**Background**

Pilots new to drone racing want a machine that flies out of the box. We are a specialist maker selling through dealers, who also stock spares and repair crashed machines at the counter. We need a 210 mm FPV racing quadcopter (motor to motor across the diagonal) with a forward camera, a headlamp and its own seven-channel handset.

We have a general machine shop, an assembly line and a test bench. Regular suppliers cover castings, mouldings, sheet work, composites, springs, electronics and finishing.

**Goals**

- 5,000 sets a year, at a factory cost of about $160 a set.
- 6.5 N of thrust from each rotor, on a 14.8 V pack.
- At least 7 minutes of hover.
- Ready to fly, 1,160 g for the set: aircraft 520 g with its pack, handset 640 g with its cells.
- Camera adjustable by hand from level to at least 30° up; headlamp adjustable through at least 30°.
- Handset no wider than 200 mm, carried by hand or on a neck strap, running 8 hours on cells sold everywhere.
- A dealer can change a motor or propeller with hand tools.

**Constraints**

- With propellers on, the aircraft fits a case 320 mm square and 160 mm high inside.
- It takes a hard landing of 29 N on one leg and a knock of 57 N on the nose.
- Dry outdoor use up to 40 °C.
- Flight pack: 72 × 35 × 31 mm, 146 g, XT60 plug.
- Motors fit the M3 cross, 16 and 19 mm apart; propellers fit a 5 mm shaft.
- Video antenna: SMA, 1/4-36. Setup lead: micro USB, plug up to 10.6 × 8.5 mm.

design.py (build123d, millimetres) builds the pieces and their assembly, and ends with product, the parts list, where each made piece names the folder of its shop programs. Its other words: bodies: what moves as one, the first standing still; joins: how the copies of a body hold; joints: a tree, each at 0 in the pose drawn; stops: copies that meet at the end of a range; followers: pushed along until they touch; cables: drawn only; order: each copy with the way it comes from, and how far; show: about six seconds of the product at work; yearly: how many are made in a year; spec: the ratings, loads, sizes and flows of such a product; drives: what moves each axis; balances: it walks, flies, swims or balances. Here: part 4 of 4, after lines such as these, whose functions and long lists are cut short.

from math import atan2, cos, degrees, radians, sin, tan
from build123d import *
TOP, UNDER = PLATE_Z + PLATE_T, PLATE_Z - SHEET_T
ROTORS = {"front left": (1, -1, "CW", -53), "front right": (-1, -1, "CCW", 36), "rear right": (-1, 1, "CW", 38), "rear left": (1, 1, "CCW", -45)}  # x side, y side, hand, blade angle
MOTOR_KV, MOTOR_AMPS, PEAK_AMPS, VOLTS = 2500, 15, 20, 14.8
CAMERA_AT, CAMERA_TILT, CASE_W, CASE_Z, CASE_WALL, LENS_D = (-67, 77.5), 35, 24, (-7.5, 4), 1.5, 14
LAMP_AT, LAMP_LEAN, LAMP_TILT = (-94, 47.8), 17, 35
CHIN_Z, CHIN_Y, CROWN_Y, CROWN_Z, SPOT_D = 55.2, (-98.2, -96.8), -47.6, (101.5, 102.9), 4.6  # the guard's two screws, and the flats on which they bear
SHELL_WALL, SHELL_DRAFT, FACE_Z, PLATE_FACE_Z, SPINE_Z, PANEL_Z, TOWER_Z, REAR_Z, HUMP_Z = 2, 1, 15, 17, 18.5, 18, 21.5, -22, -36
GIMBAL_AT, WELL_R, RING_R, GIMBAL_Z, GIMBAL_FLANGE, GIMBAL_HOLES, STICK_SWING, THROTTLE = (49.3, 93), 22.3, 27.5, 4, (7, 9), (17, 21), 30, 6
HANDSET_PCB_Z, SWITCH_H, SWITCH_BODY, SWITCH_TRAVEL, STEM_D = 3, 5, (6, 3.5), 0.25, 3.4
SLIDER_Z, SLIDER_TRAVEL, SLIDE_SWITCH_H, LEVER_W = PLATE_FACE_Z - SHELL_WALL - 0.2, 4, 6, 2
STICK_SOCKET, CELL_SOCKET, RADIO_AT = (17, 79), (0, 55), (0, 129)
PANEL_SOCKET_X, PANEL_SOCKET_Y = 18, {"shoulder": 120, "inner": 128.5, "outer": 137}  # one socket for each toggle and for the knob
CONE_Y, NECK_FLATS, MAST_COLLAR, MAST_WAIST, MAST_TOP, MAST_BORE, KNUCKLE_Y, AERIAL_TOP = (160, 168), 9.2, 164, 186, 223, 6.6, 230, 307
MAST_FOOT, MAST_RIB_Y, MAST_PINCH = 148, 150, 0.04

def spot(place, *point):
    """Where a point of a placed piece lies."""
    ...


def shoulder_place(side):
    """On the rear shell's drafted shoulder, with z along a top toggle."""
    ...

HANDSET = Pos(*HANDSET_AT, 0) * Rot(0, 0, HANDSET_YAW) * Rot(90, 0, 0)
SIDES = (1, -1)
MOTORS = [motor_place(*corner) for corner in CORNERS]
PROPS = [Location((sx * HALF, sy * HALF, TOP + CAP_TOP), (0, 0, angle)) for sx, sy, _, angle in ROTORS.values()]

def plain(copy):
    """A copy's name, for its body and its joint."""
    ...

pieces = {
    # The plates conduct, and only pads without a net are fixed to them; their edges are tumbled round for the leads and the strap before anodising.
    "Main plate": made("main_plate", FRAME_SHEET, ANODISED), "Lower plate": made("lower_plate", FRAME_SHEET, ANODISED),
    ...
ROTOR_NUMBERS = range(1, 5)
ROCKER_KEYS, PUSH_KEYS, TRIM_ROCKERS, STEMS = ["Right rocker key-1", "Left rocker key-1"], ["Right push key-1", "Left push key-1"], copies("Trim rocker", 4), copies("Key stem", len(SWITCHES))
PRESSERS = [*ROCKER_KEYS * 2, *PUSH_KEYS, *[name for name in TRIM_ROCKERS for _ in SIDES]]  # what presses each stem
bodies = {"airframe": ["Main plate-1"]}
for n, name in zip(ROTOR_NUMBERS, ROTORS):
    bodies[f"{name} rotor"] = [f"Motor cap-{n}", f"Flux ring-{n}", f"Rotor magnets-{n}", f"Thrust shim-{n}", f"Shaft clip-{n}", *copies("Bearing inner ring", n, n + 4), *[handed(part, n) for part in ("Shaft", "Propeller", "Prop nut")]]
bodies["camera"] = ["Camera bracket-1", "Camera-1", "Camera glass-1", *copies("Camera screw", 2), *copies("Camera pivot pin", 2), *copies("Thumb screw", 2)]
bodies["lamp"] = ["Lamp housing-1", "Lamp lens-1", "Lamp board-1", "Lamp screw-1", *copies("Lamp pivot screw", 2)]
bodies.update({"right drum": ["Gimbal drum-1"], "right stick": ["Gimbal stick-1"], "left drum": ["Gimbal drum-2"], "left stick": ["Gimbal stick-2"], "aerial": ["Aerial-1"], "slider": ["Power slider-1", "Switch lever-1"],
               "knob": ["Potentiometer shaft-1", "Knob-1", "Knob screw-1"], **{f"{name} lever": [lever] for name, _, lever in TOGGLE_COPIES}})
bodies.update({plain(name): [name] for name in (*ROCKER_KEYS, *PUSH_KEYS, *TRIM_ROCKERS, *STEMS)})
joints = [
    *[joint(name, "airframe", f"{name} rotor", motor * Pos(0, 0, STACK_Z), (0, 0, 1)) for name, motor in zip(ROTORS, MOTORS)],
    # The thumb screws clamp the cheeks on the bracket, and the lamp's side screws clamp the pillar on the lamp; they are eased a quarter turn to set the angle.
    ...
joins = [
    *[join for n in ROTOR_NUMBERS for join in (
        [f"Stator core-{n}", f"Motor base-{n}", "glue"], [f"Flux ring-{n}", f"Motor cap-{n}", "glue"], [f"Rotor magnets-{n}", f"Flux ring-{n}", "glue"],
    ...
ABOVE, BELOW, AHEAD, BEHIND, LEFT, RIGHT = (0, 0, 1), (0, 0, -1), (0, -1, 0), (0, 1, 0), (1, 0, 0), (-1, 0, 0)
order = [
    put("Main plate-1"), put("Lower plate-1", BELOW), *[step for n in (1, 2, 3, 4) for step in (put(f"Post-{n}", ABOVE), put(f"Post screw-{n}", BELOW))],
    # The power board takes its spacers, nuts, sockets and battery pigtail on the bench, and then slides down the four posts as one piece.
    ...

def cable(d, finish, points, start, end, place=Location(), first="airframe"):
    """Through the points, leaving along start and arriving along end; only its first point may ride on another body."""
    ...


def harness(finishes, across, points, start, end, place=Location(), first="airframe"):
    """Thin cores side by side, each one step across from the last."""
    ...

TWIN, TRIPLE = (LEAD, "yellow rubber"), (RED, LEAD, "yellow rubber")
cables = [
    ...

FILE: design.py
    # The shoulder toggles' leads lie in a loop behind the gimbals, so that the rear shell can be laid aside.
    *[core for side in SIDES for core in harness(TWIN, (0, 0.5, 0.9), [
        spot(shoulder_place(side).location, 0, 0, -SHELL_WALL - 12.5), (side * 65, 116, -14), (side * 62, 94, -16), (side * 48, 84, -16), (side * 33, 95, -16), (side * 21, 115, -11),
        (side * PANEL_SOCKET_X, PANEL_SOCKET_Y["shoulder"], HANDSET_PCB_Z)], (-0.4 * side, -1, 0), (0, 0, 1), HANDSET)],
    cable(1.1, "#b9905f rubber", [(0, RADIO_AT[1] + 7, 0.4), (0, MAST_FOOT, 0), (0, MAST_TOP - 6, 0)], (0, 1, 0), (0, 1, 0), HANDSET),
]

RPM = MOTOR_KV * VOLTS
TORQUE_PER_AMP = 9.55 / MOTOR_KV
THRUST, LANDING, KNOCK = 6.5, 29, 57  # N: a rotor at 15 A, a hard landing on one skid, a knock on the nose
SPIN = {name: 1 if hand == "CCW" else -1 for name, (_, _, hand, _) in ROTORS.items()}


def rotors(*turns):
    """Each rotor, turned so far in its own sense."""
    return {name: SPIN[name] * 360 * count for name, count in zip(ROTORS, turns)}


product = {
    "name": "210 mm FPV racing quadcopter with handset",
    "yearly": 5000,
    "pieces": pieces, "bodies": bodies, "joins": joins, "joints": joints, "cables": cables, "order": order,
    "stops": [{"joint": "camera tilt", "at": at, "between": ["Thumb screw-1", "Nose frame-1"]} for at in (0, CAMERA_TILT)]
             + [{"joint": "lamp tilt", "at": at, "between": ["Lamp housing-1", "Nose frame-1"]} for at in (0, LAMP_TILT)],
    "followers": [{"joint": plain(stem), "between": [stem, presser], "toward": -1} for stem, presser in zip(STEMS, PRESSERS)],
    "balances": True,
    "drives": [{"joint": name, "by": [f"Stator core-{n}", f"Rotor magnets-{n}"], "rated": round(TORQUE_PER_AMP * MOTOR_AMPS, 3), "peak": round(TORQUE_PER_AMP * PEAK_AMPS, 3), "speed": RPM * 6}
               for n, name in zip(ROTOR_NUMBERS, ROTORS)],
    "show": [
        {"move": {"power switch": SLIDER_TRAVEL, "camera tilt": 30, "lamp tilt": 17, "throttle stick": -STICK_SWING}, "light": True, "seconds": 1},
        {"move": {**rotors(3, 3, 3, 3), "throttle stick": 10}, "seconds": 1.5, "steady": True},
        {"move": {**rotors(7, 7, 9, 9), "throttle stick": 22, "pitch stick": 25}, "seconds": 1.5, "steady": True},
        {"move": {**rotors(12, 10, 13, 13), "pitch stick": 0, "roll stick": 22, "yaw stick": -20}, "seconds": 1.2, "steady": True},
        {"move": {**rotors(15, 15, 16, 16), "throttle stick": 0, "roll stick": 0, "yaw stick": 0, "camera tilt": 0, "lamp tilt": 0}, "seconds": 1.2}],
    "spec": {"grams": 370 + 150 + 640, "volts": VOLTS, "loads": [
        *[{"on": f"Motor cap-{n}", "newtons": THRUST, "way": ABOVE, "at": spot(PROPS[n - 1], 0, 0, 0)} for n in (1, 3)],
        {"on": "Skid-1", "newtons": LANDING, "way": ABOVE, "at": spot(MOTORS[0], 6, 0, -TOP)},
        {"on": "Guard-1", "newtons": KNOCK, "way": BEHIND, "at": (0, CHIN_Y[0], CHIN_Z)}]},
}
